We run a chain of FPV flying schools and crash our own quadcopters all week, then pay for the repairs. I want our own 250 mm quadcopter kit (250 mm motor to motor on the diagonal), 3,000 a year. It comes with 5 x 3 inch propellers for 5 mm studs, and flies on the packs we stock: three-cell 11.1 V, 1,050 mAh, 70 x 34 x 18.5 mm, with XT60 plugs. The schools add the pack, receiver and camera. Flight boards use the usual 30.5 mm hole square.

It should carry an 80 g camera for six minutes and pull at least twice its weight with the camera on. Full throttle is 355 W in all, with the propellers at 18,500 rpm. No more than a fifth of the rotor shake may reach an 80 g camera in hover. Keep it under 460 g with pack and four spare propellers, without camera. It must stand in our charging bays, 340 x 340 x 85 mm, propellers on and camera off. It flies outdoors in dry weather, off grass and hall floors, and should take a flat 100 mm drop onto a hard floor. We need 5 V for the radio and flight board, and a feed for video gear that takes 7 to 13 V.

Pupils must change packs without touching the camera, and propellers by hand. An instructor must be able to change a broken arm or a motor with one hex key and no soldering. Aim for 60 euros a kit in parts and labour, without pack and receiver. We have moulding, lathes, mills, routers, presses, printers, laser cutting and a board line, plus outside suppliers for castings, extrusions, sheet metal, forgings, rubber, composites, heat treatment and plating.

The designer's answer:

## What the numbers ask for

Flying mass with the camera is about 480 g, or 4.7 N. Twice that is 9.4 N, so each rotor must give at least 2.4 N. I design the structure for 3.7 N a rotor.

- **Flight:** 3.7 N up at each motor.
- **Landing:** a 100 mm drop that sinks the legs an estimated 4.0 mm stores 0.48 × 9.81 × 0.104 = 0.49 J. Over four legs that is 2 × 0.122 / 0.004 = 61 N each.
- **Energy:** 80% of 11.7 Wh over six minutes allows a mean of 93 W.

## Where the rotors, pack and boards go

Motors at x ±90 and y ±87 give a 250 mm diagonal. With 127 mm propellers the swept outline is 307 x 301 mm.

| Choice | Taken | Rejected, and why |
|---|---|---|
| Arms | Two wings, each of two 1.5 mm layers 12 mm apart | One 3 mm plate has the same material, but none of the depth, and leaves the speed controllers exposed |
| Split | One wing a side, two arms each | Four single arms waste less in a crash, but need four root joints |
| Plate | Phenolic laminate | Carbon is several times stiffer, but works against the 60 euro aim on parts that are meant to be broken |
| Pack | On the top deck | Below, an 18.5 mm pack does not fit the 17.9 mm under the landing arches; longer legs would be needed |

The pack sits aft at y = 28.5 and the camera forward at y = -33, so they balance. Without the camera the centre of mass moves aft by 80 × 33 / 400 = 7 mm.

## Thin wings that survive full thrust

The worst section is beside the lower layer's root window, where about 16.5 mm of width remains. I ignore the help of the posts, so each layer bends alone with half the thrust of two motors: 3.7 N × 58 mm = 215 N·mm. Divided by 16.5 × 1.5² / 6 = 6.2 mm³, that is 35 MPa. Phenolic laminate breaks at about 100 MPa in bending.

The 12 mm gap holds a sleeved controller on its tape, 7.7 mm high, and leaves 4.3 mm for leads and air.

## Carrying the wing root through the body

At the side plate, one wing's moment is 7.4 N × 67.5 mm = 500 N·mm. A thin side plate should not carry that, so each root block is screwed through it into two cross posts that run to the other wing. Each 4 mm post takes 250 N·mm, or 250 / 6.3 = 40 MPa. The weaker link is the M2 screw in each post's end: on a 3.6 mm face it must pull at least 250 / 1.8 = 139 N, and the phenolic it clamps creeps. The tightening torque that keeps this joint closed has to be worked out. Two pegs 20 mm apart set the wing's pitch; their 0.05 mm play allows 0.14°.

The decks have tabs in the side plates' slots. They are 42.08 mm wide against 42 mm posts, so the post screws clamp them.

## One motor per propeller, no gears

At 3.7 N the ideal induced power is 41 W. With an assumed propeller efficiency of 0.64 that is 64 W, or 33 mN·m at 18,500 rpm (1,937 rad/s). A 2,300 rpm/V motor gives 9.55 / 2,300 = 4.15 mN·m per ampere: 33 mN·m at 8 A and 42 at the controller's 10 A. Four motors at 8 A and 11.1 V draw 355 W. Direct drive fits; a gearbox would be one more thing to break.

The motor is a 23 mm outrunner with an 18 mm stator. Two 2 x 5 x 2.5 mm bearings carry the shaft, and a clip and shim under the lower one hold the propeller's pull. Each magnet is thrown outward with 0.00023 kg × 0.010 m × 1,937² = 8.6 N, which the steel ring takes.

The propellers must come off by hand. A nut is fast in each hub, and clockwise rotors have a left-hand thread, so drag tightens both hands. Black nuts mark the left-hand ones.

## Keeping shake off the camera

Four hollow silicone dampers of about 2 N/mm carry the camera plate. With 80 g the plate bounces at √(8,000 / 0.08) / 2π = 50 Hz. The rotors hover near 170 Hz, so about 1 / (3.4² − 1) = 0.09 of the shake passes. A 40 g camera gets about 0.21.

## Landing on springs

Two nylon arches hold 3 mm aluminium tubes, 80 mm apart. The legs taper from 3.9 to 2.6 mm so that their whole length bends. Arches 7.5 mm wide would sink 5.5 mm at 45 N a leg, and 45 N × 23.7 mm / 15 mm³ is 71 MPa at the screw hole, above the roughly 60 MPa of nylon in use.

So both arches are 14 mm wide from foot to foot. That makes each leg 14 / 7.5 = 1.87 times as stiff, 15.3 N/mm instead of 8.2, and it lands harder: 15.3 × 4.0 = 61 N. The section is about 30 mm³ both at the screw hole and between the screws, so 61 N × 23.7 mm / 30 mm³ gives 48 MPa. That leaves out the notch of the screw hole, which can double the stress at its edge, so the arches need more nylon there. The sink is an estimate, so a drop test has to confirm it.

## Materials and processes at 3,000 kits

| Pieces | Material | Process and what it asks |
|---|---|---|
| Wings, side plates, decks, battery and damper plates | Phenolic laminate | Routed; rounded inside corners, reliefs at tabs and slots |
| Wing posts, cross posts, hub nuts | Aluminium 6061-T6 | Turned from bar |
| Root blocks | Aluminium 6061-T6 | Sawn and milled |
| Motor bases | Aluminium 6061-T6 | Turned, then milled |
| Bells | Aluminium 7075-T6 | Turned, then milled |
| Flux rings | Steel S235 | Turned, blackened |
| Shafts | Stainless steel 420 | Turned, hardened, ground |
| Laminations, 204,000 a year | Electrical steel M270-35A | Stamped; the number pays for a die |
| Arches, propellers | PA6 | Moulded |
| Flight board case | PC | Moulded; drafted walls |
| Dampers | Silicone | Moulded over a core |
| Skids | Aluminium 5052-H32 | Bent tube |
| Boards | FR4 | Etched and reflowed |

Routing needs no tool per shape, so a plate can be changed cheaply. Screws, bearings, magnets, wire, connectors, tape and straps are bought.

## Power and leads

The XT60 pair sits at the tail. The supply leads run over the flight board to the power board, and a red and a black lead go out through each side window to each controller. Motors plug in with three 2 mm bullets. A 5 V module feeds the flight board and receiver. The 12 V module can only step down, so on three cells it gives 9 to 11.5 V. No lead crosses a turning joint.

## Building and mending

1. Screw the arches to the bottom deck, slide in and glue the skids, bond on the battery plate and tape down the boards.
2. Fit one side plate with the cross posts and its root block, then the top deck, then the other side.
3. Add the lower wings, strap the controllers to them, then add the upper wings with their motors.
4. Plug in the leads, and fit the dampers' plate, the propellers and the pack.

An upper wing comes off with twelve screws. It lifts 4 mm, then slides outward. Motor screws are reached from below through the lower wing's 22.5 mm rings, once the motor's leads are unplugged and moved aside. All frame and motor screws are M2 with a 1.5 mm hex.

Once the upper wing is off, the lower one needs two straps opened and twelve more screws. Cable ties and foam stuck on both sides would have to be cut and replaced each time. So each controller lies on foam stuck to it alone, under a 6 mm hook-and-loop strap through the wing's slots, and hangs on its leads during the swap.

## Check against the brief

| Target | Verdict |
|---|---|
| 250 mm diagonal | Met: 250 mm |
| Bay 340 x 340 x 85 mm | Met: 307 x 301 x 76.5 mm |
| Under 460 g | To be tested: estimate 420 g with spares |
| Thrust twice the weight | To be tested: 14.8 / 4.7 = 3.1 at 3.7 N a rotor |
| 355 W, 18,500 rpm | To be tested |
| Six minutes with 80 g | To be tested: 93 W mean available |
| A fifth of the shake at 80 g | To be tested: about 0.09 |
| 100 mm drop | Not shown: 48 MPa in the arches, against roughly 60, before the screw hole's notch. Thicken them there, then test |
| 5 V; 7 to 13 V for video | To be tested under load: 5 V and 9 to 11.5 V |
| Pack changed with camera on | Met: two straps and a plug; the pack lifts out 2.75 mm behind the dampers |
| Propellers by hand | Met by the design: the nut turns with its hub, and drag tightens it by only 33 mN·m. Whether it loosens after a crash needs a test |
| Arm or motor, one key, no solder | Met by the design: 1.5 mm key, plugged motor leads, controller straps opened by hand. A lower-layer swap is still to be tried |
| Stock packs, 5 mm studs, 30.5 mm boards | Met: strap slots 34 mm apart, 5.1 mm hub bores, holes on a 30.5 mm square |
| Dry weather, grass and hall floors | To be tested: 17 mm free under the body, 61 mm under the propellers |
| 60 euros | Not costed; phenolic plates, routing and stock-size screws serve it, but parts and labour must be priced before release |

Weak spots, of which I accept all but the first:

- Phenolic wings are much softer than carbon, so the arms' natural frequency has to be worked out against the rotors' 170 Hz, and arm vibration and crash life need flight tests.
- One broken arm scraps a layer with two arms.
- A failed speed controller must be unsoldered.
- The arch screws lie inside the body, so a new arch means opening it.

Another I do not accept: there is no fuse or switch, so a crash can short the pack and start a fire; the red supply lead needs a plug-in fuse at the XT60 that holds at full throttle with the video gear on. That is 32 A for the motors, about 2 A for video and 1 A for the 5 V module, 35 A in all. The fuse's rating, holder and place have to be worked out: a blade fuse for that current is about 19 mm wide, and the 19.5 mm between the flight board's case and the XT60 is also the way in for the USB plug. The XT60 plug isolates the craft but lies between the rear propellers, so the pilot must first stop them with the radio's disarm switch.

The model that follows has neither the fuse nor the thicker arches yet. Release waits for both, for the root screws' torque, the arms' natural frequency and the costing, and for a full-throttle test of the fuse and the disarm switch, a drop and a lower-layer swap.

design.py (build123d, millimetres) builds the pieces and their assembly, and ends with product, the parts list, where each made piece names the folder of its shop programs. Its other words: bodies: what moves as one, the first standing still; joins: how the copies of a body hold; joints: a tree, each at 0 in the pose drawn; cables: drawn only; order: each copy with the way it comes from, and how far; show: about six seconds of the product at work; beside: lies by the product; in_place: wound, tied or threaded where it sits; yearly: how many are made in a year; spec: the ratings, loads, sizes and flows of such a product; drives: what moves each axis; tools: tool points with their payload; balances: it walks, flies, swims or balances. Part 1 of 2:

FILE: design.py
import functools
import math

from build123d import *


UP = (Align.CENTER, Align.CENTER, Align.MIN)
DOWN = (Align.CENTER, Align.CENTER, Align.MAX)
SIDES = (1, -1)
FRONT, REAR = -1, 1

# ---- Plates
PLATE = 1.5
PLATE_MATERIAL = "phenolic laminate"
SCREW_D, SCREW_PITCH, SCREW_HOLE = 2, 0.4, 2.2
CORNER = 1  # inside radius of the routed windows

# ---- Wings
MOTOR_X, MOTOR_Y = 90, 87
WING_Z, WING_GAP = 30.5, 12
GAP_Z = WING_Z + PLATE
UPPER_Z = GAP_Z + WING_GAP
MOTOR_Z = UPPER_Z + PLATE
ARM_W, PAD_D, RING_D, PAD_HOLE = 22, 31.5, 23.5, 6.5
ARM_ANGLE = {FRONT: 10, REAR: 6}
ROOT_SWEEP = 29
POST_D, POST_CIRCLE, POST_OFFSET = 4, 27, 9
POST_RING, POST_RINGS = (0.8, 0.2), (3, 6, 9)
POST_STATION = {FRONT: 64.5, REAR: 61.5}
DIAMOND, DIAMOND_STATIONS = (13.5, 11), (21.5, 38, 54.5)
OVAL, TIE_SLOT, TIE_OFFSET, SLOT_STATIONS = (12, 6.5), (9.5, 3), 7.6, (22.5, 37.5, 52.5)
WING_WINDOWS = [[(76, -21), (83.5, -16), (84.5, 2), (72, -4)], [(69, 2), (69, 10), (86.5, 19.5), (85.5, 11)],
                [(42.5, -15), (42.5, -5), (56, 2.5), (56, -7.5)]]
ROOT_WINDOW = [(32, -21.5), (32, -12), (39.5, -8), (39.5, -17.5)]
ROOT_HOLES, SPARE_HOLE = [(50, 3.5), (50, -16)], 2
MOUNT_SHORT, MOUNT_LONG, MOUNT_WIDE, MOUNT_HOLE = 12, 16, 19, 2.7  # 1806 pattern, M2 at 12 and 16; a spare pair at 19

# ---- Body
BAY = 21  # half the width between the side plates
SIDE_X = BAY + PLATE
SIDE_BOTTOM, SIDE_TOP, RAIL_TOP, WINDOW_TOP = 17, 52, 26.5, 44.5
LOW_DECK_Z, TOP_DECK_Z = 21.5, 46.5
WING_PLAY = 0.1
TOP_DECK, LOW_DECK = (-56, 69), (-73.5, 54)
TAB, TAB_SLOT = 8, (8.05, 1.6)
RELIEF_D, RELIEF_AT = 0.8, (3.8, 0.55)  # a drilled dog-bone at each corner of a slot
DECK_NIP = 0.04  # a deck is wider than the posts are long, so that their screws clamp it
TOP_TABS, LOW_TABS = (-33, 6, 59.5), (-62, -16, 20, 45.5)
CROSS_POSTS = [*[(y, LOW_DECK_Z - POST_D / 2) for y in (-71.5, 52.5)], (66.5, TOP_DECK_Z - POST_D / 2)]
CROSS_THREAD, CROSS_DRILL = 5.5, 7
SIDE_OUTLINE = [(-75.5, SIDE_BOTTOM, 2.5), (55, SIDE_BOTTOM, 3), (71.5, 48.5, 2), (58, SIDE_TOP, 20), (-65, SIDE_TOP, 1.5),
                (-58, 45, CORNER), (-58, RAIL_TOP, CORNER), (-75.5, RAIL_TOP, 4)]
SIDE_WINDOWS = [[(-50.5, RAIL_TOP), (-33.5, RAIL_TOP), (-33.5, WINDOW_TOP), (-50.5, WINDOW_TOP)],
                [(-4, RAIL_TOP), (36, RAIL_TOP), (27.5, WINDOW_TOP), (-4, WINDOW_TOP)],
                [(45.5, 25.5), (50.5, 25.5), (61, WINDOW_TOP), (36.5, WINDOW_TOP)]]
SIDE_HOLES = [(-58, 49), (32.5, 43.5)]
ROSETTES, ROSETTE_HOLE, ROSETTE_WINDOW = (9, 54), 7.5, [(6.8, -3.6), (11.8, -8), (11.8, 8), (6.8, 3.6)]
DECK_HOLE_Y, DECK_HOLE_D = 32, 11.5
STRAP_SLOT, TOP_SLOT_X, TOP_SLOTS = (13, 2.4), 17, (19, 45.5)
CAMERA_Y, CAMERA_ARC, CAMERA_SLOT_X, CAMERA_SLOT_ROWS = -66.5, 9.5, 11, (-66.5, -52)
TRAY, TRAY_W = (-45, 50), 28
TRAY_PORT_Y, TRAY_OVAL_Y, TRAY_WINDOW_Y = -38, -13, 22
BLOCK, BLOCK_Y = (5, 26), -19
BLOCK_X = SIDE_X + BLOCK[0] / 2
BLOCK_Z = GAP_Z + WING_GAP / 2
BLOCK_WING_PITCH, BLOCK_SIDE_PITCH, BLOCK_BORE = 18, 10, (4.3, 2.5)
ROOT_POSTS = [(BLOCK_Y + s * BLOCK_SIDE_PITCH / 2, BLOCK_Z) for s in SIDES]  # the blocks' screws go into two cross posts, which tie wing to wing
PEG_HOLE, PEG_PLAY, PEG_H, PEG_CHAMFER, PEG_PITCH, PEG_SLOT = 3, 0.05, 1, 0.3, 20, 3.6  # two pegs on each block set the wing's pitch

# ---- Dampers
DAMPER_Y, DAMPER_SQUARE, DAMPER_NECK, DAMPER_BORE = -33, 30.5, 8, 6
DAMPER_LIFT, DAMPER_PLATE = 16.5, 46.5
DAMPER_WALL = 1  # 2 N/mm each in silicone of 55 Shore A: an 80 g camera bounces at 50 Hz, the rotors hover at 170
DAMPER_Z = TOP_DECK_Z + PLATE

# ---- Skids
ARCH_ROWS, ARCH_SCREW_X, ARCH_PILOT = (-29.5, 35.5), 16.3, 1.6
SKID_X, SKID_D, SKID_WALL, SLEEVE_D, SLEEVE_Y, SLEEVE_L, SLEEVE_BORE = 40, 3, 0.5, 6, -20, 21, (3.06, 3.36)
SKID_Z = SLEEVE_D / 2
SLEEVE_MOUTH = 4  # lead-in for the skid
SKID_TAIL = 38
SKID_RUN, SKID_RISE, SKID_BEND, SKID_TIP = 88, 25, 9, 14
ARCH_W, ARCH_T, ARCH_DROP = 14, 3.6, SKID_Z - LOW_DECK_Z
ARCH_KNEE, LEG_T, LEG_LEAN = 13.5, (4.8, 3.2), -7  # the leg's upright thickness at knee and foot: 3.9 and 2.6 square to it
ARCH_PATH = [(ARCH_KNEE - 1.5, 0, -ARCH_T / 2, ARCH_T), (ARCH_KNEE, 0, -LEG_T[0] / 2, LEG_T[0]),
             (SKID_X - SLEEVE_D / 2, LEG_LEAN, ARCH_DROP, LEG_T[1]), (SKID_X, LEG_LEAN - 0.5, ARCH_DROP, LEG_T[1])]

# ---- Motor, from the face of its base
MOTOR_D, SEAT_Z, STUB_D, STUB_L, STUB_THREAD, STUB_PITCH = 23, 15.5, 5, 10, 7, 0.8  # M5 propeller stub
FOOT_D, RIM_D, FLOOR_Z, NOTCH_Z, RIM_Z, DISH_D = 20, 22, 2.5, 3, 4, 19.6
NOTCH = [(2.6, 0, 2.6), (12.5, -5.8, 0), (12.5, 5.8, 0)]
TUBE_D, COLLAR_D, TUBE_BORE, STACK_Z, TUBE_TOP = 7, 8, 4.2, 5.15, 12.4
BEARING = (2, 5, 2.5)  # MR52ZZ
BEARING_SEAT = BEARING[1] - 0.01  # light press fit
SHIM = (2, 3, 0.3)  # picked from 0.2, 0.3 and 0.4 to leave 0.05 to 0.15 of end play
SHAFT_D, SHAFT_END, SHAFT_GRIP, CLIP_GROOVE = 2, -2, 6, (1.5, 0.5)
SHAFT_PRESS, SHAFT_PLAY = 0.012, 0.01  # tight in the bell, a slip fit in the bearings
SHAFT_COLLAR = (2.6, 0.3)  # the press stops on it, and it rides on the upper bearing's inner ring
STATOR_D, SHEET, SHEETS, TEETH = 18, 0.35, 17, 12
YOKE_R, TOOTH_W, SHOE_R, SLOT_MOUTH, STATOR_BORE = 4.6, 1.4, 8.3, 1.2, 7.04
KEY_NOTCH, STATOR_COAT = 0.8, 0.15
COIL_R, COIL_HEAD, TURNS, COIL_WIRE = (4.9, 8.1), 1.1, 11, 0.4
LEAD_PITCH, LEAD_Z, LEAD_SLEEVE = 1.4, 1.4, (10.5, 15.5)
POLES, AIR_GAP, MAGNET_L, MAGNET_ARC = 14, 0.25, 6, 21
COMB_H, COMB_ARC = 0.8, MAGNET_ARC + 0.5  # teeth on the bell space the magnets
RING_Z, RING_TOP, RING_BORE, RING_PRESS = 4.5, 12.2, 21.4, 0.04  # bore and fit
SPIGOT_Z, BELL_BORE, BELL_FLOOR, BELL_RIM, SEAT_D = 11.1, 19.6, TUBE_TOP + SHAFT_COLLAR[1], 13.1, 9  # inside
COMB_Z = SPIGOT_Z - COMB_H
VENT_TIP, VENT_R, VENT_FLARE, PORT_R, PORT_D = 5.3, 1.7, 36, 8, 3.2
GRUB_D, GRUB_L, GRUB_Z = 1.6, 2, 13.95

# ---- Propeller, from its seat
PROP_D, PROP_PITCH, ROOT_ANGLE, CHORD_Z, CAMBER, EDGE_LAND = 127, 76, 20, 3.9, 0.035, 0.6
HUB_D, HUB_H, HUB_BORE, HUB_POCKET = 11.5, 6, 5.1, (7.96, 2.8)
BLADE_PLAN = [(3, 3.4, 0), (7, 4.6, 6), (12, 6.7, 10), (PROP_D / 2, 4.3, 3.5), (PROP_D / 2, -4.6, 3.5), (14, -9.7, 6), (7, -4.6, 6), (3, -3.4, 0)]
BLADE_ROWS = [(2.5, 5, -5, 2.8), (8.5, 6.4, -8, 2.2), (15, 7.2, -10.2, 1.8), (27, 6.5, -8.9, 1.5), (39, 5.9, -7.6, 1.3),
              (51, 5.3, -6.3, 1.1), (64, 4.7, -5, 0.9)]  # radius, leading edge, trailing edge, thickness
NUT_D, NUT_SHANK, NUT_H, NUT_THREAD, NUT_DRILL = 10, (8, 2.5), 9.5, 7.8, 9.2  # shank and thread
SPARE_X, SPARE_Y, SPARE_STEP = 220, 85, 24

# ---- Speed controller, from the underside of its board; +x points to the motor
ESC, ESC_STATION, TAPE = (24, 15.5, 1.2), 36, 1  # board and its place in the wing
ESC_FLOOR, SLEEVE_T = -1.3, 0.3
ESC_Z = GAP_Z + TAPE + SLEEVE_T - ESC_FLOOR
CAP_D, CAP_L, CAP_X, CAP_END, CAP_PITCH, CAP_WIRE = 5, 8, -15, -2.5, 2, 0.5  # radial can, lying across the board's end
SOCKET_D, SOCKET_X, SOCKET_PITCH, BULLET_D, BULLET_L = 3.4, (9, 20.5), 5.2, 2, 5  # 2 mm bullet connectors
SOCKET_Z = ESC[2] + SOCKET_D / 2
SLEEVE_ROWS = [(-18, 2.9), (-16.5, 3.3), (-15, 3.7), (-13.5, 3.3), (-12, 3), (-10, 2.9), (-7, 2.7), (-2, 2.7), (3, 2.7), (5.5, 3.2), (8, 4.5), (10.5, 4.8), (13, 4.8), (15.5, 4.7)]
ESC_PAD_X, ESC_PAD_Y, ESC_HOLE, ESC_SIGNAL_Y, CAP_LEAD_Y = -10.3, 6.1, 1.2, 3.6, -3.6
TIE_W, TIE_T = 6, 1  # hook-and-loop strap, opened by hand

# ---- Power board
PDB, PDB_Y, PDB_TAPE = (40, 26, 1.6), -28, 2  # lengthwise on the battery plate, clear of the arch screws
TRAY_TOP = LOW_DECK_Z + 2 * PLATE
PDB_Z = TRAY_TOP + PDB_TAPE
PDB_ROW_X, PDB_PITCH, PDB_PAD, PDB_BAR = 16.8, 5, (5, 4), 2  # surface pads, joined by a tinned bar
PDB_OUT_X, PDB_OUTS, PDB_OUT_HOLE = 12.4, (10, 6.6, -3, -6.4), 1
MODULE, MODULE_X, MODULE_Y = (20, 12.6, 1), -0.6, 6.5

# ---- Flight controller
FC, FC_Y, FC_SQUARE, FC_HOLE = (36, 36, 1.6), 13, 30.5, 3.1  # 30.5 mm mounting square
CASE, CASE_R, CASE_WALL, CASE_DRAFT, CASE_LOW, CASE_HIGH = 40, 4, 1.2, 3, 7.2, 4.6
BOSS_D, RIB_PITCH, RIB_PLAY = 5.2, 18, 0.25  # eight ribs centre the board
CORNER_RIB = (2.6, 0.7)
CASE_SCREW, CASE_HOLE, CASE_PILOT, CASE_BORE = (1.6, 6), 1.8, (1.35, 3.8), 3
CASE_SEAT = FC[2] + CASE_WALL
CASE_Z = TRAY_TOP + TAPE
FC_TOP = CASE_Z + CASE_LOW
PIN, PIN_PITCH, PIN_X, PIN_Y, PIN_LOW, PIN_TIP, STRIP_X = 0.64, 2.54, 15.2, 1.5, 1.6, 26.5, 18.2  # 0.1 inch servo pins
PIN_HOLE, CONTACT_PRESS = 1, 0.04
PLUG_L, PORT_X, RX_PORT_Y = 14, 6.5, 0  # JST SH sockets
RX_PLUG, RX_PLUG_X = (2, 9, 2.8), -18.4  # only what stands out of the socket

# ---- What the buyer adds
BATTERY, BATTERY_Y, BATTERY_PAD = (34, 70, 18.5), 28.5, (30, 56, 1.5)  # on the top deck, between its strap slots
BATTERY_Z, BATTERY_FRONT = DAMPER_Z + BATTERY_PAD[2], BATTERY_Y - BATTERY[1] / 2
BATTERY_STOP = (10, 16, 10)  # keeps the pack off the dampers and sets the balance
STRAP_W, STRAP_T = 10, 1
XT60, XT60_Y, XT60_PAD, XT60_PITCH = (15.6, 16, 8.1), 68.5, 4, 7.2  # XT60 plug, its mouth at the tail
XT60_Z = TOP_DECK_Z - XT60_PAD - XT60[2] / 2
PLUG_TIE, PLUG_TIE_Y, PLUG_WAIST = 3.6, 55.5, 0.4
RECEIVER, RECEIVER_AT = (10, 21, 4), (-12, 22)  # on the flight controller's lid
CASE_TOP = FC_TOP + CASE_HIGH

ROTORS = [("front left", 1, FRONT), ("front right", -1, FRONT), ("rear right", -1, REAR), ("rear left", 1, REAR)]


def polar(r, angle):
    return Vector(r * math.cos(math.radians(angle)), r * math.sin(math.radians(angle)))


def on_arm(end, station, offset=0):
    """A point of the +x wing: so far from a motor along its arm, and so far outboard of the arm's middle."""
    a = ARM_ANGLE[end]
    return Vector(MOTOR_X, end * MOTOR_Y) + polar(station, -end * (90 + a)) + polar(offset, -end * a)


def arm_turn(end):
    return end * (90 - ARM_ANGLE[end])


def crossing(p, p_angle, q, q_angle):
    d, e = polar(1, p_angle), polar(1, q_angle)
    return p + d * ((q - p).cross(e).Z / d.cross(e).Z)


def rounded(corners, radius=0):
    """A polygon whose corners (x, y) or (x, y, radius) are rounded."""
    with BuildSketch() as shape:
        points = [tuple(c)[:2] for c in corners]
        turns = sum(a[0] * b[1] - b[0] * a[1] for a, b in zip(points, points[1:] + points[:1]))
        Polygon(*(points if turns > 0 else points[::-1]), align=None)
        for c in corners:
            if r := (c[2] if len(c) > 2 else radius):
                fillet(shape.vertices().sort_by_distance((c[0], c[1], 0))[0], r)
    return shape.sketch


def turned(corners):
    """A section (radius, z) in the XZ plane, to revolve."""
    return Plane.XZ * rounded(corners)


# ================================================================ Frame
WING_POSTS = [*[Vector(MOTOR_X, end * MOTOR_Y) + polar(POST_CIRCLE / 2, end * 90 + 120 * k) for end in SIDES for k in range(3)],
              *[on_arm(end, POST_STATION[end], s * POST_OFFSET) for end in SIDES for s in SIDES]]
ROOT_SCREWS = [Vector(BLOCK_X, BLOCK_Y + s * BLOCK_WING_PITCH / 2) for s in SIDES]
MOUNT_HOLES = [polar(s * span / 2, angle) for span, angle in ((MOUNT_SHORT, -45), (MOUNT_LONG, 45)) for s in SIDES]


def wing_outline():
    """What both layers of a wing share: two arms with round pads, the swept root, three windows and the screw holes."""
    half, outer = ARM_W / 2, SIDE_X + BLOCK[0]
    root = {end: BLOCK_Y + end * BLOCK[1] / 2 for end in SIDES}
    crotch = {end: crossing(Vector(outer, root[end]), ROOT_SWEEP, on_arm(end, 0, -half), arm_turn(end)) for end in SIDES}
    waist = crossing(on_arm(FRONT, 0, half), arm_turn(FRONT), on_arm(REAR, 0, half), arm_turn(REAR))
    at = lambda p, r=0: (p.X, p.Y, r)
    with BuildSketch() as wing:
        add(rounded([(SIDE_X + WING_PLAY, root[FRONT]), (outer, root[FRONT]), at(crotch[FRONT], 4), at(on_arm(FRONT, 0, -half)),
                     at(on_arm(FRONT, 0, half)), at(waist, 100), at(on_arm(REAR, 0, half)), at(on_arm(REAR, 0, -half)),
                     at(crotch[REAR], 6), (outer, root[REAR], 2), (SIDE_X + WING_PLAY, root[REAR])]))
        with Locations(*[on_arm(end, 0) for end in SIDES]):
            Circle(PAD_D / 2)
        fillet([v for v in wing.vertices() if MOTOR_Y - PAD_D / 2 < abs(v.Y) < MOTOR_Y - 5], 4)
        for window in WING_WINDOWS:
            add(rounded(window, 1.2), mode=Mode.SUBTRACT)
        with Locations(*WING_POSTS, *ROOT_SCREWS):
            Circle(SCREW_HOLE / 2, mode=Mode.SUBTRACT)
        with Locations(*ROOT_HOLES):
            Circle(SPARE_HOLE / 2, mode=Mode.SUBTRACT)
    return wing.sketch


def make_upper_wing():
    a, b = DIAMOND[0] / 2, DIAMOND[1] / 2
    with BuildPart() as wing:
        with BuildSketch():
            add(wing_outline())
            for end in SIDES:
                with Locations(*[Location(on_arm(end, s), arm_turn(end)) for s in DIAMOND_STATIONS]):
                    add(rounded([(a, 0), (0, b), (-a, 0), (0, -b)], 1.2), mode=Mode.SUBTRACT)
        extrude(amount=PLATE)
        with Locations(*[on_arm(end, 0) for end in SIDES]):
            Hole(PAD_HOLE / 2)
            with Locations(*MOUNT_HOLES[:2]):
                Hole(SCREW_HOLE / 2)
            with Locations(*MOUNT_HOLES[2:], *[polar(s * MOUNT_WIDE / 2, -45) for s in SIDES]):
                Hole(MOUNT_HOLE / 2)
    return wing.part


def make_lower_wing():
    a, b = OVAL[0] / 2 + 0.5, OVAL[1] / 2
    oval = rounded([(a, 0), (a - 3, b), (3 - a, b), (-a, 0), (3 - a, -b), (a - 3, -b)], 1.8)
    with BuildPart() as wing:
        with BuildSketch():
            add(wing_outline())
            add(rounded(ROOT_WINDOW, 1.2), mode=Mode.SUBTRACT)
            for end in SIDES:
                with Locations(*[Location(on_arm(end, s), arm_turn(end)) for s in SLOT_STATIONS]):
                    add(oval, mode=Mode.SUBTRACT)
                    with GridLocations(0, 2 * TIE_OFFSET, 1, 2):
                        SlotOverall(*TIE_SLOT, mode=Mode.SUBTRACT)
        extrude(amount=PLATE)
        with Locations(*[on_arm(end, 0) for end in SIDES]):
            Hole(RING_D / 2 - 0.5)
    return wing.part


TAB_PLACES = [*[(y, TOP_DECK_Z + PLATE / 2) for y in TOP_TABS], *[(y, LOW_DECK_Z + PLATE / 2) for y in LOW_TABS]]
RELIEFS = [(y + s * RELIEF_AT[0], z + t * RELIEF_AT[1]) for y, z in TAB_PLACES for s in SIDES for t in SIDES]


def side_blank():
    """The side plate as the cutter leaves it, drawn flat: its x is the frame's y, its y the height."""
    with BuildPart() as side:
        with BuildSketch():
            add(rounded(SIDE_OUTLINE))
            for window in SIDE_WINDOWS:
                add(rounded(window, CORNER), mode=Mode.SUBTRACT)
            with Locations(*TAB_PLACES):
                SlotOverall(*TAB_SLOT, mode=Mode.SUBTRACT)
            with Locations((BLOCK_Y + PEG_PITCH / 2, BLOCK_Z)):
                SlotOverall(PEG_SLOT, PEG_HOLE, mode=Mode.SUBTRACT)
        extrude(amount=PLATE)
        with Locations((BLOCK_Y - PEG_PITCH / 2, BLOCK_Z)):
            Hole(PEG_HOLE / 2)
        with Locations(*CROSS_POSTS, *ROOT_POSTS):
            Hole(SCREW_HOLE / 2)
        with Locations(*SIDE_HOLES):
            Hole(SPARE_HOLE / 2)
    return side.part


def make_side_plate():
    with BuildPart() as side:
        add(side_blank())
        with Locations(*RELIEFS):
            Hole(RELIEF_D / 2)
    return side.part


def deck_outline(span, tabs, scoop):
    """A deck with a scooped front edge and a tab for each slot of the side plates; a relief at each tab's root clears the cutter's radius."""
    (front, rear), half = span, BAY + DECK_NIP
    with BuildSketch() as deck:
        add(rounded([(-half, front, CORNER), (-12, front, 8), (-7, front + scoop, 12), (7, front + scoop, 12), (12, front, 8),
                     (half, front, CORNER), (half, rear, CORNER), (-half, rear, CORNER)]))
        with Locations(*[(0, y) for y in tabs]):
            Rectangle(2 * SIDE_X, TAB)
            with GridLocations(2 * half, TAB + 2 * CORNER, 2, 2):
                Circle(CORNER, mode=Mode.SUBTRACT)
    return deck.sketch


def make_top_deck():
    with BuildPart() as deck:
        with BuildSketch():
            add(deck_outline(TOP_DECK, TOP_TABS, 2.5))
            with Locations(*[(0, y) for y in ROSETTES]):
                Circle(ROSETTE_HOLE / 2, mode=Mode.SUBTRACT)
                with PolarLocations(0, 4):
                    add(rounded(ROSETTE_WINDOW, CORNER), mode=Mode.SUBTRACT)
            with Locations(*[(s * TOP_SLOT_X, y) for s in SIDES for y in TOP_SLOTS]):
                SlotOverall(*STRAP_SLOT, rotation=90, mode=Mode.SUBTRACT)
            with Locations((0, DAMPER_Y - 10)):
                SlotOverall(*STRAP_SLOT, mode=Mode.SUBTRACT)
        extrude(amount=PLATE)
        with Locations((0, DECK_HOLE_Y), (0, DAMPER_Y)):
            Hole(DECK_HOLE_D / 2)
        with Locations((0, DAMPER_Y)), GridLocations(DAMPER_SQUARE, DAMPER_SQUARE, 2, 2):
            Hole(DAMPER_NECK / 2)
    return deck.part


def make_bottom_deck():
    with BuildPart() as deck:
        with BuildSketch():
            add(deck_outline(LOW_DECK, LOW_TABS, 1.5))
            with Locations(*[(s * CAMERA_SLOT_X, y) for s in SIDES for y in CAMERA_SLOT_ROWS]):
                SlotOverall(11, 3, mode=Mode.SUBTRACT)
            with BuildLine(mode=Mode.PRIVATE) as pan:
                CenterArc((0, CAMERA_Y), CAMERA_ARC, 67, 46)
            SlotArc(pan.edge(), 3, mode=Mode.SUBTRACT)
            with Locations((0, TRAY_PORT_Y)):
                RectangleRounded(22, 10.5, 2, mode=Mode.SUBTRACT)
            with Locations((0, TRAY_OVAL_Y)):
                SlotOverall(26, 20, rotation=90, mode=Mode.SUBTRACT)
            with Locations((0, TRAY_WINDOW_Y)):
                RectangleRounded(18, 20, 2, mode=Mode.SUBTRACT)
        extrude(amount=PLATE)
        with Locations((0, CAMERA_Y)):
            Hole(1.5)
        with Locations(*[(s * ARCH_SCREW_X, y) for s in SIDES for y in ARCH_ROWS]):
            Hole(SCREW_HOLE / 2)
    return deck.part


def make_battery_plate():
    with BuildPart() as tray:
        with BuildSketch():
            with Locations((0, sum(TRAY) / 2)):
                RectangleRounded(TRAY_W, TRAY[1] - TRAY[0], 2)
            with Locations(*[(s * 5.6, TRAY_PORT_Y) for s in SIDES]):
                RectangleRounded(9.4, 9.4, 2, mode=Mode.SUBTRACT)
            with Locations((0, TRAY_OVAL_Y)):
                SlotOverall(26, 20, rotation=90, mode=Mode.SUBTRACT)
            with Locations((0, TRAY_WINDOW_Y)):
                RectangleRounded(16, 20, 2, mode=Mode.SUBTRACT)
        extrude(amount=PLATE)
        with Locations(*[(s * 9, y) for s in SIDES for y in (ARCH_ROWS[0], 46.5)]):
            Hole(SPARE_HOLE / 2)
    return tray.part


def make_damper_plate():
    with BuildPart() as plate:
        with BuildSketch():
            RectangleRounded(DAMPER_PLATE, DAMPER_PLATE, (DAMPER_PLATE - DAMPER_SQUARE) / 2)
            with PolarLocations(10.7, 4):
                RectangleRounded(3, 13, CORNER, mode=Mode.SUBTRACT)
            with PolarLocations(18.7, 4):
                SlotOverall(15, 2, rotation=90, mode=Mode.SUBTRACT)
        extrude(amount=PLATE)
        Hole(4.5)
        with GridLocations(DAMPER_SQUARE, DAMPER_SQUARE, 2, 2):
            Hole(DAMPER_NECK / 2)
    return plate.part


def damper_section():
    """From the top of the deck: lip, neck, stem, hollow barrel, waist, collar, neck, lip. The barrel floats over the side plates, which stop it in a crash."""
    neck, bore, top, w = DAMPER_NECK / 2, DAMPER_BORE / 2, DAMPER_LIFT + PLATE, DAMPER_WALL
    stem, barrel, waist, low, high = 5.5, 8.5, 6.8, SIDE_TOP - DAMPER_Z + 0.6, 12.5
    outside = [(stem, -2 * PLATE, 0.8), (stem, -PLATE), (neck, -PLATE), (neck, 0), (stem, 0), (stem, low, 0.3), (barrel, low, 2.2),
               (barrel, high, 1.2), (waist, high + 0.3), (waist, 14), (8, 14, 0.6), (8, DAMPER_LIFT), (neck, DAMPER_LIFT), (neck, top), (7.5, top),
               (7.5, top + 2.3, 0.8)]
    inside = [(bore, top + 2.3), (bore, 15, 0.5), (waist - w, 14.5, 0.8), (waist - w, high + 0.4 - w, 0.8), (barrel - w, high + 0.1 - w, 0.6),
              (barrel - w, low + w, 1.2), (stem - w, low + w, 1.2), (stem - w, 2, 1), (bore, 1, 0.5), (bore, -2 * PLATE)]
    return outside, inside


def make_damper():
    outside, inside = damper_section()
    with BuildPart() as damper:
        revolve(turned(outside + inside), Axis.Z)
    return damper.part


def make_wing_post():
    with BuildPart() as post:
        Cylinder(POST_D / 2, WING_GAP, align=UP)
        chamfer(post.edges().filter_by(GeomType.CIRCLE), 0.2)
        with BuildSketch(Plane.XZ), Locations(*[(POST_D / 2, z) for z in POST_RINGS]):
            Rectangle(2 * POST_RING[1], POST_RING[0])
        revolve(axis=Axis.Z, mode=Mode.SUBTRACT)
        Hole(SCREW_D / 2)
    return post.part


def make_cross_post():
    with BuildPart() as post:
        Cylinder(POST_D / 2, 2 * BAY)
        chamfer(post.edges().filter_by(GeomType.CIRCLE), 0.2)
        with Locations(Plane.XY.offset(BAY), -Plane.XY.offset(-BAY)):
            Cylinder(SCREW_D / 2, CROSS_THREAD, align=DOWN, mode=Mode.SUBTRACT)
            Cylinder((SCREW_D - SCREW_PITCH) / 2, CROSS_DRILL, align=DOWN, mode=Mode.SUBTRACT)
    return post.part


def make_root_block():
    with BuildPart() as block:
        Box(*BLOCK, WING_GAP)
        with GridLocations(0, BLOCK_WING_PITCH, 1, 2):
            Hole(SCREW_D / 2)
        with Locations(Plane.YZ.offset(BLOCK[0] / 2)), GridLocations(BLOCK_SIDE_PITCH, 0, 2, 1):
            CounterBoreHole(SCREW_HOLE / 2, BLOCK_BORE[0] / 2, BLOCK_BORE[1])
        with BuildSketch(Plane.YZ.offset(-BLOCK[0] / 2)), GridLocations(PEG_PITCH, 0, 2, 1):
            Circle((PEG_HOLE - PEG_PLAY) / 2)
        extrude(amount=-PEG_H)
        chamfer(block.edges().group_by(Axis.X)[0], PEG_CHAMFER)
    return block.part


ARCH_STATIONS = [(-x, *rest) for x, *rest in ARCH_PATH[::-1]] + ARCH_PATH
SLEEVES = [Pos(s * SKID_X, SLEEVE_Y, ARCH_DROP) * Rot(X=-90) for s in SIDES]


def make_skid_arch():
    """Its origin lies under the bottom deck. The legs lean forward, and taper so that their whole length springs in a landing."""
    w = ARCH_W / 2
    with BuildPart() as arch:
        for x, y, z, thick in ARCH_STATIONS:
            t = thick / 2
            with BuildSketch(Plane.YZ.offset(x)):
                with BuildLine():
                    for s in SIDES:
                        ThreePointArc((y + s * (w - 0.5), z - t), (y + s * w, z), (y + s * (w - 0.5), z + t))
                        Line((y - w + 0.5, z + s * t), (y + w - 0.5, z + s * t))
                make_face()
        loft(ruled=True)
        with Locations(*[(s * ARCH_SCREW_X, 0, 0) for s in SIDES]):
            Cone(2.2, 2.1, 3.6, align=DOWN)
            Hole(ARCH_PILOT / 2)
        with Locations(*SLEEVES):
            Cylinder(SLEEVE_D / 2, SLEEVE_L, align=UP)
            Cone(SLEEVE_BORE[1] / 2, SLEEVE_BORE[0] / 2, SLEEVE_L, align=UP, mode=Mode.SUBTRACT)
            Cone(SLEEVE_MOUTH / 2, SLEEVE_MOUTH / 2 - 1, 1, align=UP, mode=Mode.SUBTRACT)
    return arch.part


def make_skid():
    """From its tail along -y; the nose turns up."""
    with BuildPart() as skid:
        with BuildLine(Plane.YZ):
            Line((0, 0), (-SKID_RUN, 0))
            bend = JernArc((-SKID_RUN, 0), (-1, 0), SKID_BEND, -SKID_RISE)
            PolarLine(bend @ 1, SKID_TIP, 180 - SKID_RISE)
        with BuildSketch(Plane.XZ):
            Circle(SKID_D / 2)
            Circle(SKID_D / 2 - SKID_WALL, mode=Mode.SUBTRACT)
        sweep()
    return skid.part


# ================================================================ Motor
def make_motor_base():
    seat = BEARING_SEAT / 2
    with BuildPart() as base:
        revolve(turned([(seat + 0.15, 0), (FOOT_D / 2, 0), (RIM_D / 2, NOTCH_Z), (RIM_D / 2, RIM_Z), (DISH_D / 2, RIM_Z),
                        (DISH_D / 2, FLOOR_Z), (COLLAR_D / 2, FLOOR_Z), (COLLAR_D / 2, STACK_Z), (TUBE_D / 2, STACK_Z),
                        (TUBE_D / 2, TUBE_TOP - 0.3), (TUBE_D / 2 - 0.3, TUBE_TOP), (seat + 0.15, TUBE_TOP), (seat, TUBE_TOP - 0.3),
                        (seat, TUBE_TOP - BEARING[2]), (TUBE_BORE / 2, TUBE_TOP - BEARING[2]), (TUBE_BORE / 2, BEARING[2]),
                        (seat, BEARING[2]), (seat, 0.3)]), Axis.Z)
        with BuildSketch(), PolarLocations(0, 4):
            add(rounded(NOTCH))
        extrude(amount=NOTCH_Z, mode=Mode.SUBTRACT)
        with Locations(*MOUNT_HOLES):
            Cylinder(SCREW_D / 2, FLOOR_Z, align=UP, mode=Mode.SUBTRACT)
    return base.part


def stator_slot(coat=0):
    """The corners of the slot that lies on +x, from the yoke out past the rim; with coat, of what stays open inside it."""
    half, mouth = 180 / TEETH, SLOT_MOUTH / 2 - coat
    flank = lambda r: tuple(polar(r, half) + polar(TOOTH_W / 2 + coat, half - 90))[:2]
    corner = 0 if coat else 0.2
    side = [(*flank(YOKE_R + coat), corner), (*flank(SHOE_R - coat), corner), (SHOE_R + 0.2 - coat, mouth, 0), (STATOR_D / 2 + 0.6, mouth, 0)]
    return [(x, -y, r) for x, y, r in side] + side[::-1]


def stator_section(outside, bore, coat=0):
    with BuildSketch() as section:
        Circle(outside / 2)
        Circle(bore / 2, mode=Mode.SUBTRACT)
        with PolarLocations(0, TEETH):
            add(rounded(stator_slot(coat)), mode=Mode.SUBTRACT)
    return section.sketch


STACK, KEY_AT = SHEETS * SHEET, polar(STATOR_BORE / 2, 180 / TEETH)


def make_lamination():
    """The notch in the bore runs on the key of the stacking mandrel, which lines up the teeth while the sheets are bonded."""
    with BuildPart() as sheet:
        extrude(stator_section(STATOR_D, STATOR_BORE), amount=SHEET)
        with Locations(KEY_AT):
            Hole(KEY_NOTCH / 2)
    return sheet.part


def make_stator_coat():
    """The epoxy skin on the slots and both ends of the stack; bore, seat and pole faces are masked. z = 0 is the underside of the stack."""
    with BuildPart() as coat:
        extrude(Pos(Z=-STATOR_COAT) * stator_section(STATOR_D - 0.4, COLLAR_D + 0.2, STATOR_COAT), amount=STACK + 2 * STATOR_COAT)
        extrude(stator_section(STATOR_D, STATOR_BORE), amount=STACK, mode=Mode.SUBTRACT)
    return coat.part


def make_winding():
    """Twelve coils round the coated teeth, AabBCcaABbcC in delta, and the wires that link them under the yoke; z = 0 is the underside of the stack."""
    with BuildPart() as coil:
        for r in COIL_R:
            with BuildSketch(Plane.YZ.offset(r)), Locations((0, STACK / 2)):
                half = r * math.tan(math.pi / TEETH) - 0.08
                RectangleRounded(2 * half, STACK + 2 * COIL_HEAD, 1.1)
        loft()
        with Locations((0, 0, STACK / 2)):
            Box(STATOR_D, TOOTH_W + 2 * STATOR_COAT, STACK + 2 * STATOR_COAT, mode=Mode.SUBTRACT)
    with BuildPart() as winding:
        with PolarLocations(0, TEETH, 180 / TEETH):
            add(coil.part)
        with BuildSketch(Plane.XY.offset(-0.3)):
            Circle(COIL_R[0] + 0.4)
            Circle(COIL_R[0] - 0.5, mode=Mode.SUBTRACT)
        extrude(amount=-0.5)
    return winding.part


def make_lead_sleeve():
    """Shrunk over the three leads where they leave the base, along +x."""
    with BuildPart() as sleeve:
        with BuildSketch(Plane.YZ.offset(LEAD_SLEEVE[0])), Locations((0, LEAD_Z)):
            SlotOverall(3 * LEAD_PITCH + 2 * SLEEVE_T, LEAD_PITCH + 2 * SLEEVE_T)
            SlotOverall(3 * LEAD_PITCH, LEAD_PITCH, mode=Mode.SUBTRACT)
        extrude(amount=LEAD_SLEEVE[1] - LEAD_SLEEVE[0])
    return sleeve.part


def vent():
    """A large window of the bell, on +x, run out past the rim."""
    tip = VENT_TIP - VENT_R / math.sin(math.radians(VENT_FLARE))
    reach = polar(13, VENT_FLARE)
    return rounded([(tip, 0, VENT_R), (tip + reach.X, -reach.Y), (tip + reach.X, reach.Y)])


def vent_opening():
    """Where that window goes right through, inside the rim."""
    with BuildSketch() as opening:
        add(vent())
        Circle(BELL_BORE / 2 - 0.2, mode=Mode.INTERSECT)
        fillet([v for v in opening.vertices() if v.X > VENT_TIP and abs(v.Y) > 1], 1.3)
    return opening.sketch


BELL_OUTSIDE = [(STUB_D / 2 - 0.5, SEAT_Z + STUB_L), (STUB_D / 2, SEAT_Z + STUB_L - 0.5), (STUB_D / 2, SEAT_Z), (SEAT_D / 2, SEAT_Z),
                (MOTOR_D / 2, BELL_RIM + 0.4), (MOTOR_D / 2, RING_TOP)]
SPIGOT_D = RING_BORE + RING_PRESS
COMB_D = SPIGOT_D - 0.3


def make_bell():
    with BuildPart() as bell:
        revolve(turned([(0, SEAT_Z + STUB_L), *BELL_OUTSIDE, (SPIGOT_D / 2, RING_TOP), (SPIGOT_D / 2, SPIGOT_Z + 0.3), (COMB_D / 2, SPIGOT_Z),
                        (COMB_D / 2, COMB_Z), (BELL_BORE / 2, COMB_Z), (BELL_BORE / 2, BELL_FLOOR), (0, BELL_FLOOR)]), Axis.Z)
        with BuildSketch(Plane.XY.offset(COMB_Z)), PolarLocations(0, POLES):
            add(rounded([tuple(polar(r, s * COMB_ARC / 2))[:2] for r, s in ((STATOR_D / 2, -1), (MOTOR_D / 2, -1), (MOTOR_D / 2, 1), (STATOR_D / 2, 1))]))
        extrude(amount=COMB_H, mode=Mode.SUBTRACT)
        with Locations((0, 0, BELL_FLOOR)):
            Cylinder(SHAFT_D / 2, SHAFT_GRIP + 0.5, align=UP, mode=Mode.SUBTRACT)
            Cylinder(0.9, SHAFT_GRIP + 1.2, align=UP, mode=Mode.SUBTRACT)
        with BuildSketch(Plane.XY.offset(BELL_RIM)), PolarLocations(0, 4):
            add(vent())
        extrude(amount=STUB_L, mode=Mode.SUBTRACT)
        with BuildSketch(Plane.XY.offset(BELL_FLOOR)):
            with PolarLocations(0, 4):
                add(vent_opening())
            with PolarLocations(PORT_R, 4, 45):
                Circle(PORT_D / 2)
        extrude(amount=STUB_L, mode=Mode.SUBTRACT)
        with BuildSketch(Plane.YZ), Locations((0, GRUB_Z)):
            Circle(GRUB_D / 2)
        extrude(amount=VENT_TIP, mode=Mode.SUBTRACT)
    return bell.part


def make_flux_ring():
    with BuildPart() as ring:
        Cylinder(MOTOR_D / 2, RING_TOP - RING_Z, align=UP)
        Hole(RING_BORE / 2)
    return ring.part


def make_magnet():
    inner, outer = STATOR_D / 2 + AIR_GAP, RING_BORE / 2 - 0.02
    with BuildPart() as magnet:
        revolve(Rot(Z=-MAGNET_ARC / 2) * turned([(inner, 0), (outer, 0), (outer, MAGNET_L), (inner, MAGNET_L)]), Axis.Z, MAGNET_ARC)
    return magnet.part


SHAFT_TOP, GROOVE_TOP = BELL_FLOOR + SHAFT_GRIP, -SHIM[2]


def make_motor_shaft():
    r, groove, low = (SHAFT_D - SHAFT_PLAY) / 2, CLIP_GROOVE[0] / 2, GROOVE_TOP - CLIP_GROOVE[1]
    seat, collar = (SHAFT_D + SHAFT_PRESS) / 2, SHAFT_COLLAR[0] / 2
    with BuildPart() as shaft:
        revolve(turned([(0, SHAFT_END), (r - 0.3, SHAFT_END), (r, SHAFT_END + 0.3), (r, low), (groove, low), (groove, GROOVE_TOP), (r, GROOVE_TOP),
                        (r, TUBE_TOP), (collar, TUBE_TOP), (collar, BELL_FLOOR), (seat, BELL_FLOOR), (seat, SHAFT_TOP - 0.3), (r - 0.3, SHAFT_TOP),
                        (0, SHAFT_TOP)]), Axis.Z)
    return shaft.part


def make_ring(bore, outside, height):
    with BuildPart() as ring:
        Cylinder(outside / 2, height, align=UP)
        Hole(bore / 2)
    return ring.part


def make_clip():
    with BuildPart() as clip:
        with BuildSketch():
            Circle(2)
            Circle(CLIP_GROOVE[0] / 2, mode=Mode.SUBTRACT)
            Rectangle(3, 1.28, align=(Align.MIN, Align.CENTER), mode=Mode.SUBTRACT)
        extrude(amount=0.4)
    return clip.part


# ================================================================ Propeller
def blade_line(row, share):
    """Points (y, z) from leading to trailing edge: share 0 is the camber line, 1 the upper face, -1 the lower."""
    r, lead, trail, thick = row
    slope = min(PROP_PITCH / (2 * math.pi * r), math.tan(math.radians(ROOT_ANGLE)))
    points = []
    for u, fullness in ((0, 0), (0.12, 0.7), (0.33, 1), (0.65, 0.65), (1, 0)):
        y = lead + u * (trail - lead)
        camber = 4 * CAMBER * (lead - trail) * u * (1 - u)
        points.append((y, CHORD_Z - 0.2 + y * slope + camber + share * (EDGE_LAND + fullness * (thick - EDGE_LAND)) / 2))
    return points


@functools.cache
def make_propeller_ccw():
    with BuildPart() as blade:
        for row in BLADE_ROWS:
            with BuildSketch(Plane.YZ.offset(row[0])):
                with BuildLine():
                    upper, lower = Spline(blade_line(row, 1)), Spline(blade_line(row, -1))
                    Line(upper @ 0, lower @ 0)
                    Line(upper @ 1, lower @ 1)
                make_face()
        loft()
        extrude(rounded(BLADE_PLAN), amount=2 * HUB_H, both=True, mode=Mode.INTERSECT)
    with BuildPart() as propeller:
        revolve(turned([(0, 0), (HUB_D / 2 - 0.1, 0), (HUB_D / 2, CHORD_Z), (HUB_D / 2 - 0.05, HUB_H), (0, HUB_H)]), Axis.Z)
        with PolarLocations(0, 2):
            add(blade.part)
        with Locations((0, 0, HUB_H)):
            Cone(NUT_D / 2 + 0.2, NUT_D / 2 + 3, 1.5, align=UP, mode=Mode.SUBTRACT)
            CounterBoreHole(HUB_BORE / 2, HUB_POCKET[0] / 2, HUB_POCKET[1])
    return propeller.part


def make_propeller_cw():
    with BuildPart() as propeller:
        mirror(make_propeller_ccw(), Plane.XZ)
    return propeller.part


def make_hub_nut():
    """z = 0 is the face that bears on the hub; the knurled shank is pressed into the hub's pocket."""
    r, shank, low = NUT_D / 2, NUT_SHANK[0] / 2, -NUT_SHANK[1]
    with BuildPart() as nut:
        with BuildSketch(Plane.XZ):
            with BuildLine():
                Polyline((0, NUT_H), (0, low), (shank - 0.3, low), (shank, low + 0.3), (shank, 0), (r, 0), (r, NUT_H - r))
                RadiusArc((r, NUT_H - r), (0, NUT_H), -r)
            make_face()
        revolve(axis=Axis.Z)
        with Locations((0, 0, low)):
            Cylinder(STUB_D / 2, NUT_THREAD, align=UP, mode=Mode.SUBTRACT)
            Cylinder((STUB_D - STUB_PITCH) / 2, NUT_DRILL, align=UP, mode=Mode.SUBTRACT)
    return nut.part


# ================================================================ Boards and their fittings
def make_board(size, radius):
    with BuildPart() as board:
        with BuildSketch():
            RectangleRounded(size[0], size[1], radius)
        extrude(amount=size[2])
    return board.part


def make_esc_board():
    return make_board(ESC, 0.5)


def make_power_board():
    with BuildPart() as board:
        add(make_board(PDB, 1.5))
        with Locations(*[(PDB_OUT_X, y) for y in PDB_OUTS]):
            Hole(PDB_OUT_HOLE / 2)
    return board.part


def make_regulator():
    return make_board(MODULE, 0.5)


def make_flight_board():
    with BuildPart() as board:
        add(make_board(FC, 2.5))
        with GridLocations(FC_SQUARE, FC_SQUARE, 2, 2):
            Hole(FC_HOLE / 2)
        with Locations((PIN_X - PIN_PITCH, PIN_Y)), GridLocations(PIN_PITCH, PIN_PITCH, 3, 6):
            Hole(PIN_HOLE / 2)
    return board.part


def make_esc_sleeve():
    """Shrunk over capacitor, board and sockets."""
    with BuildPart() as sleeve:
        for grow, mode in ((SLEEVE_T, Mode.ADD), (0, Mode.SUBTRACT)):
            for x, top in SLEEVE_ROWS:
                with BuildSketch(Plane.YZ.offset(x)), Locations((0, (top + ESC_FLOOR) / 2)):
                    RectangleRounded(ESC[1] + 2 * grow, top - ESC_FLOOR + 2 * grow, 1.2 + grow)
            loft(mode=mode)
    return sleeve.part


def make_capacitor():
    """Both leads leave one end face and are bent forward: minus lies on the board's top, plus under it."""
    middle, r = ESC_FLOOR + CAP_D / 2, CAP_WIRE / 2
    with BuildPart() as can:
        with BuildSketch(Plane.XZ.offset(-CAP_END)), Locations((CAP_X, middle)):
            Circle(CAP_D / 2)
        extrude(amount=-CAP_L)
        fillet(can.edges().filter_by(GeomType.CIRCLE), 0.5)
        for z, pad in ((middle + CAP_PITCH / 2, ESC[2] + r), (middle - CAP_PITCH / 2, -r)):
            with BuildLine() as lead:
                FilletPolyline((CAP_X, CAP_END, z), (CAP_X, CAP_LEAD_Y, z), (CAP_X + 1, CAP_LEAD_Y, z), (CAP_X + 2.5, CAP_LEAD_Y, pad),
                               (ESC_PAD_X + 0.5, CAP_LEAD_Y, pad), radius=CAP_WIRE)
            with BuildSketch(Plane.XZ.offset(-CAP_END)), Locations((CAP_X, z)):
                Circle(r)
            sweep(path=lead.wire())
    return can.part


def make_socket():
    with BuildPart() as socket:
        with BuildSketch(Plane.YZ.offset(SOCKET_X[0])):
            Circle(SOCKET_D / 2)
        extrude(amount=SOCKET_X[1] - SOCKET_X[0])
        with Locations(Plane.YZ.offset(SOCKET_X[1])):
            Hole(BULLET_D / 2, BULLET_L + 1)
    return socket.part


def make_bullet():
    with BuildPart() as bullet:
        with BuildSketch(Plane.YZ.offset(SOCKET_X[1])):
            Circle(1.4)
        extrude(amount=BULLET_L)
        with BuildSketch(Plane.YZ.offset(SOCKET_X[1])):
            Circle(BULLET_D / 2)
        extrude(amount=-BULLET_L)
    return bullet.part


def make_band(width, height, breadth, thick, radius, head=0, head_at=(0, 0, 0)):
    """A strap or cable tie round a section of that width and height, which stands on z = 0; breadth lies along y."""
    with BuildPart() as band:
        with BuildSketch(Plane.XZ), Locations((0, height / 2)):
            RectangleRounded(width + 2 * thick, height + 2 * thick, radius + thick)
            RectangleRounded(width, height, radius, mode=Mode.SUBTRACT)
        extrude(amount=breadth / 2, both=True)
        if head:
            with Locations(head_at):
                Box(head + 1, head + 1, head, align=DOWN)
    return band.part


def make_pad(length, width, height):
    with BuildPart() as pad:
        Box(length, width, height, align=UP)
    return pad.part


def case_shell(height, inset=0):
    """The outside of a case half, or with inset the room in it; its rim lies on z = 0 and its floor at +z."""
    with BuildPart() as shell:
        with BuildSketch():
            RectangleRounded(CASE - 2 * inset, CASE - 2 * inset, CASE_R - inset)
        extrude(amount=height - inset, taper=CASE_DRAFT)
        fillet(shell.edges().group_by(Axis.Z)[-1], 1.6 - inset)
    return shell.part


def case_notch(width, depth):
    return rounded([(-width / 2 - 0.3, 0), (width / 2 + 0.3, 0), (width / 2, depth), (-width / 2, depth)])


def boss_feet(half, height):
    floor = half.edges().filter_by_position(Axis.Z, height - CASE_WALL - 0.01, height - CASE_WALL + 0.01)
    return [edge for edge in floor if edge.is_closed and edge.length > 10]


def case_counterbores():
    bore = Pos(0, 0, CASE_SEAT) * Cone(CASE_BORE / 2, CASE_BORE / 2 + 0.05, CASE_LOW - CASE_SEAT, align=UP)
    return [at * bore for at in GridLocations(FC_SQUARE, FC_SQUARE, 2, 2)]


def make_case_tray():
    """Drawn rim down, as the lid is. Four screws from beneath clamp the board between its bosses and those of the lid."""
    counterbores = case_counterbores()
    with BuildPart() as tray:
        add(case_shell(CASE_LOW))
        add(case_shell(CASE_LOW, CASE_WALL), mode=Mode.SUBTRACT)
        with GridLocations(FC_SQUARE, FC_SQUARE, 2, 2):
            with Locations((0, 0, FC[2])):
                Cone(BOSS_D / 2 - 0.05, BOSS_D / 2, CASE_LOW - CASE_WALL - FC[2] + 0.3, align=UP)
        fillet(boss_feet(tray, CASE_LOW), 0.3)
        with GridLocations(FC_SQUARE, FC_SQUARE, 2, 2):
            Cone(CASE_HOLE / 2 + 0.05, CASE_HOLE / 2, CASE_SEAT, align=UP, mode=Mode.SUBTRACT)
        add(counterbores, mode=Mode.SUBTRACT)
        with BuildSketch(), PolarLocations(FC[0] / 2 + RIB_PLAY + 0.5, 4), GridLocations(0, RIB_PITCH, 1, 2):
            Rectangle(1, 1)
        extrude(amount=CASE_LOW - CASE_WALL + 0.1, taper=-0.5)
        extrude(Plane.XZ.offset(-FC[1] / 2 + 1) * case_notch(8.6, CASE_LOW - CASE_WALL - 0.4), amount=-4, mode=Mode.SUBTRACT)  # mini USB
    return tray.part


def make_case_lid():
    with BuildPart() as lid:
        add(case_shell(CASE_HIGH))
        add(case_shell(CASE_HIGH, CASE_WALL), mode=Mode.SUBTRACT)
        with GridLocations(FC_SQUARE, FC_SQUARE, 2, 2):
            Cone(BOSS_D / 2 - 0.3, BOSS_D / 2 - 0.24, CASE_HIGH - CASE_WALL + 0.3, align=UP)
            Cone(CASE_PILOT[0] / 2 + 0.03, CASE_PILOT[0] / 2 - 0.03, CASE_PILOT[1], align=UP, mode=Mode.SUBTRACT)
        fillet(boss_feet(lid, CASE_HIGH), 0.3)
        with BuildSketch(Plane.XY.offset(CASE_HIGH - CASE_WALL + 0.1)), PolarLocations(FC_SQUARE / math.sqrt(2) + 3, 4, 45):
            Rectangle(*CORNER_RIB)
        extrude(amount=CASE_WALL + 0.5 - CASE_HIGH, taper=0.5)
        for s in SIDES:  # the two four-pin ports
            extrude(Plane.XZ.offset(FC[1] / 2) * Pos(s * PORT_X) * case_notch(6.6, 3), amount=3, mode=Mode.SUBTRACT)
        extrude(Plane.YZ.offset(-FC[0] / 2) * Pos(RX_PORT_Y) * case_notch(10.6, 3), amount=-3, mode=Mode.SUBTRACT)  # receiver port
        extrude(Plane.YZ.offset(PIN_X - 2.7 * PIN_PITCH) * Pos(PIN_Y) * case_notch(6 * PIN_PITCH + 0.6, CASE_HIGH + 1), amount=CASE / 2, mode=Mode.SUBTRACT)
    return lid.part


def make_header_pin(row):
    """One angled pin, from the top of the board; row 0 is the outer, lowest one."""
    x, z, h, tail = PIN_X - row * PIN_PITCH, PIN_LOW + row * PIN_PITCH, PIN / 2, -FC[2] - 1
    with BuildPart() as pin:
        extrude(Plane.XZ * rounded([(x - h, tail), (x + h, tail), (x + h, z - h, 0.3), (PIN_TIP, z - h), (PIN_TIP, z + h), (x - h, z + h, 0.9)]), amount=h, both=True)
    return pin.part


def make_header_strip():
    with BuildPart() as strip:
        with BuildSketch(Plane.YZ.offset(STRIP_X)), Locations((0, PIN_LOW + PIN_PITCH)):
            Rectangle(6 * PIN_PITCH, 3 * PIN_PITCH)
            with GridLocations(PIN_PITCH, PIN_PITCH, 6, 3):
                Rectangle(PIN, PIN, mode=Mode.SUBTRACT)
        extrude(amount=PIN_PITCH)
    return strip.part


def make_servo_plug():
    with BuildPart() as plug:
        with BuildSketch(Plane.YZ.offset(STRIP_X + PIN_PITCH)), Locations((0, PIN_LOW + PIN_PITCH)):
            Rectangle(PIN_PITCH - 0.1, 3 * PIN_PITCH)
        extrude(amount=PLUG_L)
        with BuildSketch(Plane.YZ.offset(STRIP_X + PIN_PITCH)), Locations((0, PIN_LOW + PIN_PITCH)), GridLocations(0, PIN_PITCH, 1, 3):
            Rectangle(PIN - CONTACT_PRESS, PIN - CONTACT_PRESS)
        extrude(amount=PLUG_L / 2, mode=Mode.SUBTRACT)
    return plug.part


def make_pack(size, radius):
    with BuildPart() as pack:
        Box(*size, align=UP)
        fillet(pack.edges(), radius)
    return pack.part


def xt60_section(inset):
    """Two bevelled corners key the plug."""
    w, h = XT60[0] / 2 - inset, XT60[2] / 2 - inset
    return Plane.XZ * rounded([(-w, -h), (w - 2.2, -h), (w, 2.2 - h), (w, h - 2.2), (w - 2.2, h), (-w, h)])

def make_xt60_male():
    """Its mouth lies on y = 0 and faces +y; the tie lies in its waist."""
    with BuildPart() as plug:
        extrude(xt60_section(0), amount=XT60[1])
        extrude(xt60_section(1), amount=XT60[1] / 2, mode=Mode.SUBTRACT)
        waist = Pos(Y=PLUG_TIE_Y - XT60_Y) * (xt60_section(-1) - xt60_section(PLUG_WAIST))
        extrude(waist, amount=PLUG_TIE / 2 + 0.1, both=True, mode=Mode.SUBTRACT)
    return plug.part


def make_xt60_female():
    with BuildPart() as plug:
        extrude(xt60_section(0), amount=-XT60[1] / 2)
        extrude(xt60_section(1), amount=XT60[1] / 2 - 0.3)
    return plug.part


# ================================================================ Standard fasteners
def make_cap_screw(length):
    with BuildPart() as screw:
        Cylinder(1.9, 2, align=UP)
        Cylinder(SCREW_D / 2, length, align=DOWN)
        chamfer(screw.edges().group_by(Axis.Z)[-1], 0.15)
        chamfer(screw.edges().group_by(Axis.Z)[0], 0.24)
        with BuildSketch(Plane.XY.offset(2)):
            RegularPolygon(0.75, 6, major_radius=False)
        extrude(amount=-1.1, mode=Mode.SUBTRACT)
    return screw.part


def make_case_screw():
    with BuildPart() as screw:
        Cylinder(1.4, 1.1, align=UP)
        fillet(screw.edges().group_by(Axis.Z)[-1], 0.5)
        Cylinder(CASE_SCREW[0] / 2, CASE_SCREW[1], align=DOWN)
        chamfer(screw.edges().group_by(Axis.Z)[0], 0.25)
        with BuildSketch(Plane.XY.offset(1.1)), PolarLocations(0, 2, angular_range=180):
            Rectangle(1.6, 0.4)
        extrude(amount=-0.7, mode=Mode.SUBTRACT)
    return screw.part


def make_set_screw():
    with BuildPart() as screw:
        Cylinder(GRUB_D / 2, GRUB_L, align=DOWN)
        chamfer(screw.edges().group_by(Axis.Z)[0], 0.25)
        with BuildSketch():
            RegularPolygon(0.35, 6, major_radius=False)
        extrude(amount=-0.8, mode=Mode.SUBTRACT)
    return screw.part


# ================================================================ Places
FLIP = Rot(180, 0, 0)
mirrored = lambda side, p, z: Vector(side * p.X, p.Y, z)
facing = lambda side: Rot(0, 90 * side, 0)
wing_place = lambda side, z: Pos(0, 0, z) if side > 0 else Pos(0, 0, z + PLATE) * Rot(0, 180, 0)
side_place = lambda side: Location(Plane.YZ.offset(BAY if side > 0 else -SIDE_X))
clockwise = lambda side, end: side * end < 0
MOTORS = [Pos(side * MOTOR_X, end * MOTOR_Y, MOTOR_Z) * Rot(Z=0 if side > 0 else 90) for _, side, end in ROTORS]
PROPS = [Pos(side * MOTOR_X, end * MOTOR_Y, MOTOR_Z + SEAT_Z) * Rot(Z=-65 * side * end) for _, side, end in ROTORS]
SPARES = [Pos(SPARE_X, SPARE_Y + k * SPARE_STEP) for k in range(4)]
ESCS = [Location(mirrored(side, on_arm(end, ESC_STATION), ESC_Z), 90 + side * (arm_turn(end) - 90)) for _, side, end in ROTORS]
PHASES = [Pos(0, k * SOCKET_PITCH, SOCKET_Z) for k in (-1, 0, 1)]
WING_SCREWS = [mirrored(side, p, 0) for side in SIDES for p in WING_POSTS + ROOT_SCREWS]
PDB_PLACE = Pos(0, PDB_Y, PDB_Z) * Rot(Z=-90)  # plus row aft, minus row and outputs forward
CHANNELS = [Pos(0, FC_Y + PIN_Y + (k - 2.5) * PIN_PITCH, FC_TOP) for k in range(6)]
PLUGGED = (0, 1, 2, 3, 5)


# ================================================================ Cables
def cable(d, finish, corners):
    """A cable along straight runs, with bends of 3.3 diameters where there is room."""
    p = [Vector(c) for c in corners]
    ways = [(b - a).normalized() for a, b in zip(p, p[1:])]
    back = [0, *[3.3 * d * math.tan(math.radians(u.get_angle(v)) / 2) for u, v in zip(ways, ways[1:])], 0]
    room = [min(1, ((b - a).length - 0.05) / max(s + t, 1e-6)) for a, b, s, t in zip(p, p[1:], back, back[1:])]
    stops = [(p[0], ways[0])]
    for k in range(1, len(p) - 1):
        cut, u, v = back[k] * min(room[k - 1], room[k]), ways[k - 1], ways[k]
        half = math.radians(u.get_angle(v)) / 2
        arc = [(p[k] - u * cut, u), (p[k] + v * cut, v)]
        if half > 0.4:
            arc.insert(1, (p[k] + (v - u).normalized() * cut * math.tan(half / 2), (u + v).normalized()))
        stops += [s for s in arc if (s[0] - stops[-1][0]).length > 0.6]
    stops = [s for s in stops if (s[0] - p[-1]).length > 0.6] + [(p[-1], ways[-1])]
    return {"d": d, "finish": finish, "through": [["frame", [round(x, 2) for x in at], [round(x, 3) for x in way]] for at, way in stops]}


PHASE_WIRE, POWER_WIRE, SIGNAL_WIRE, BATTERY_WIRE = 1.3, 1.6, 1.3, 2.6
RED, BLACK, WHITE = "red rubber", "black rubber", "white rubber"
PDB_TOP, OVER_POSTS = PDB_Z + PDB[2], BLOCK_Z + POST_D / 2 + 1.6
point = lambda place, *p: (place * Pos(*p)).position


def phase_leads(k):
    """Out of the inboard window of the base, round the pad's edge into the cage, and under the motor to the sockets."""
    _, side, end = ROTORS[k]
    leads = []
    for n in (-1, 0, 1):
        y, low = end * (MOTOR_Y - n * LEAD_PITCH), ESC_Z + SOCKET_Z
        at = lambda inboard, z: (side * (MOTOR_X - inboard), y, z)
        plug = on_arm(end, ESC_STATION - SOCKET_X[1] - BULLET_L, -n * SOCKET_PITCH)
        turn = crossing(Vector(0, y), 0, plug, arm_turn(end))
        leads.append(cable(PHASE_WIRE, BLACK, [at(6.2, MOTOR_Z + STACK_Z - COIL_HEAD - 0.3), at(7.6, MOTOR_Z + LEAD_Z), at(20, MOTOR_Z + LEAD_Z), at(20, low),
                                               mirrored(side, turn, low), mirrored(side, plug, low)]))
    return leads


def into_esc(k, across, level, height, pad, fan=1):
    """From the wing root, between the middle posts, past the capacitor to a pad; across is the side of the board, in its own y. Without fan it runs between the supply pair."""
    place = ESCS[k]
    fork = point(place, -47, across * 3 * fan, 0)
    return [(fork.X, fork.Y, level), point(place, -27, across * 5 * fan, height), point(place, -20, across * 6.6, height),
            point(place, -13.5, across * 6.6, height), point(place, ESC_PAD_X, across * pad, height)]


def pdb_pad(row, x):
    """Where a lead stands on the plus row (1) or the minus row (-1)."""
    return Vector(x, PDB_Y + row * (PDB_ROW_X + 1), PDB_TOP)
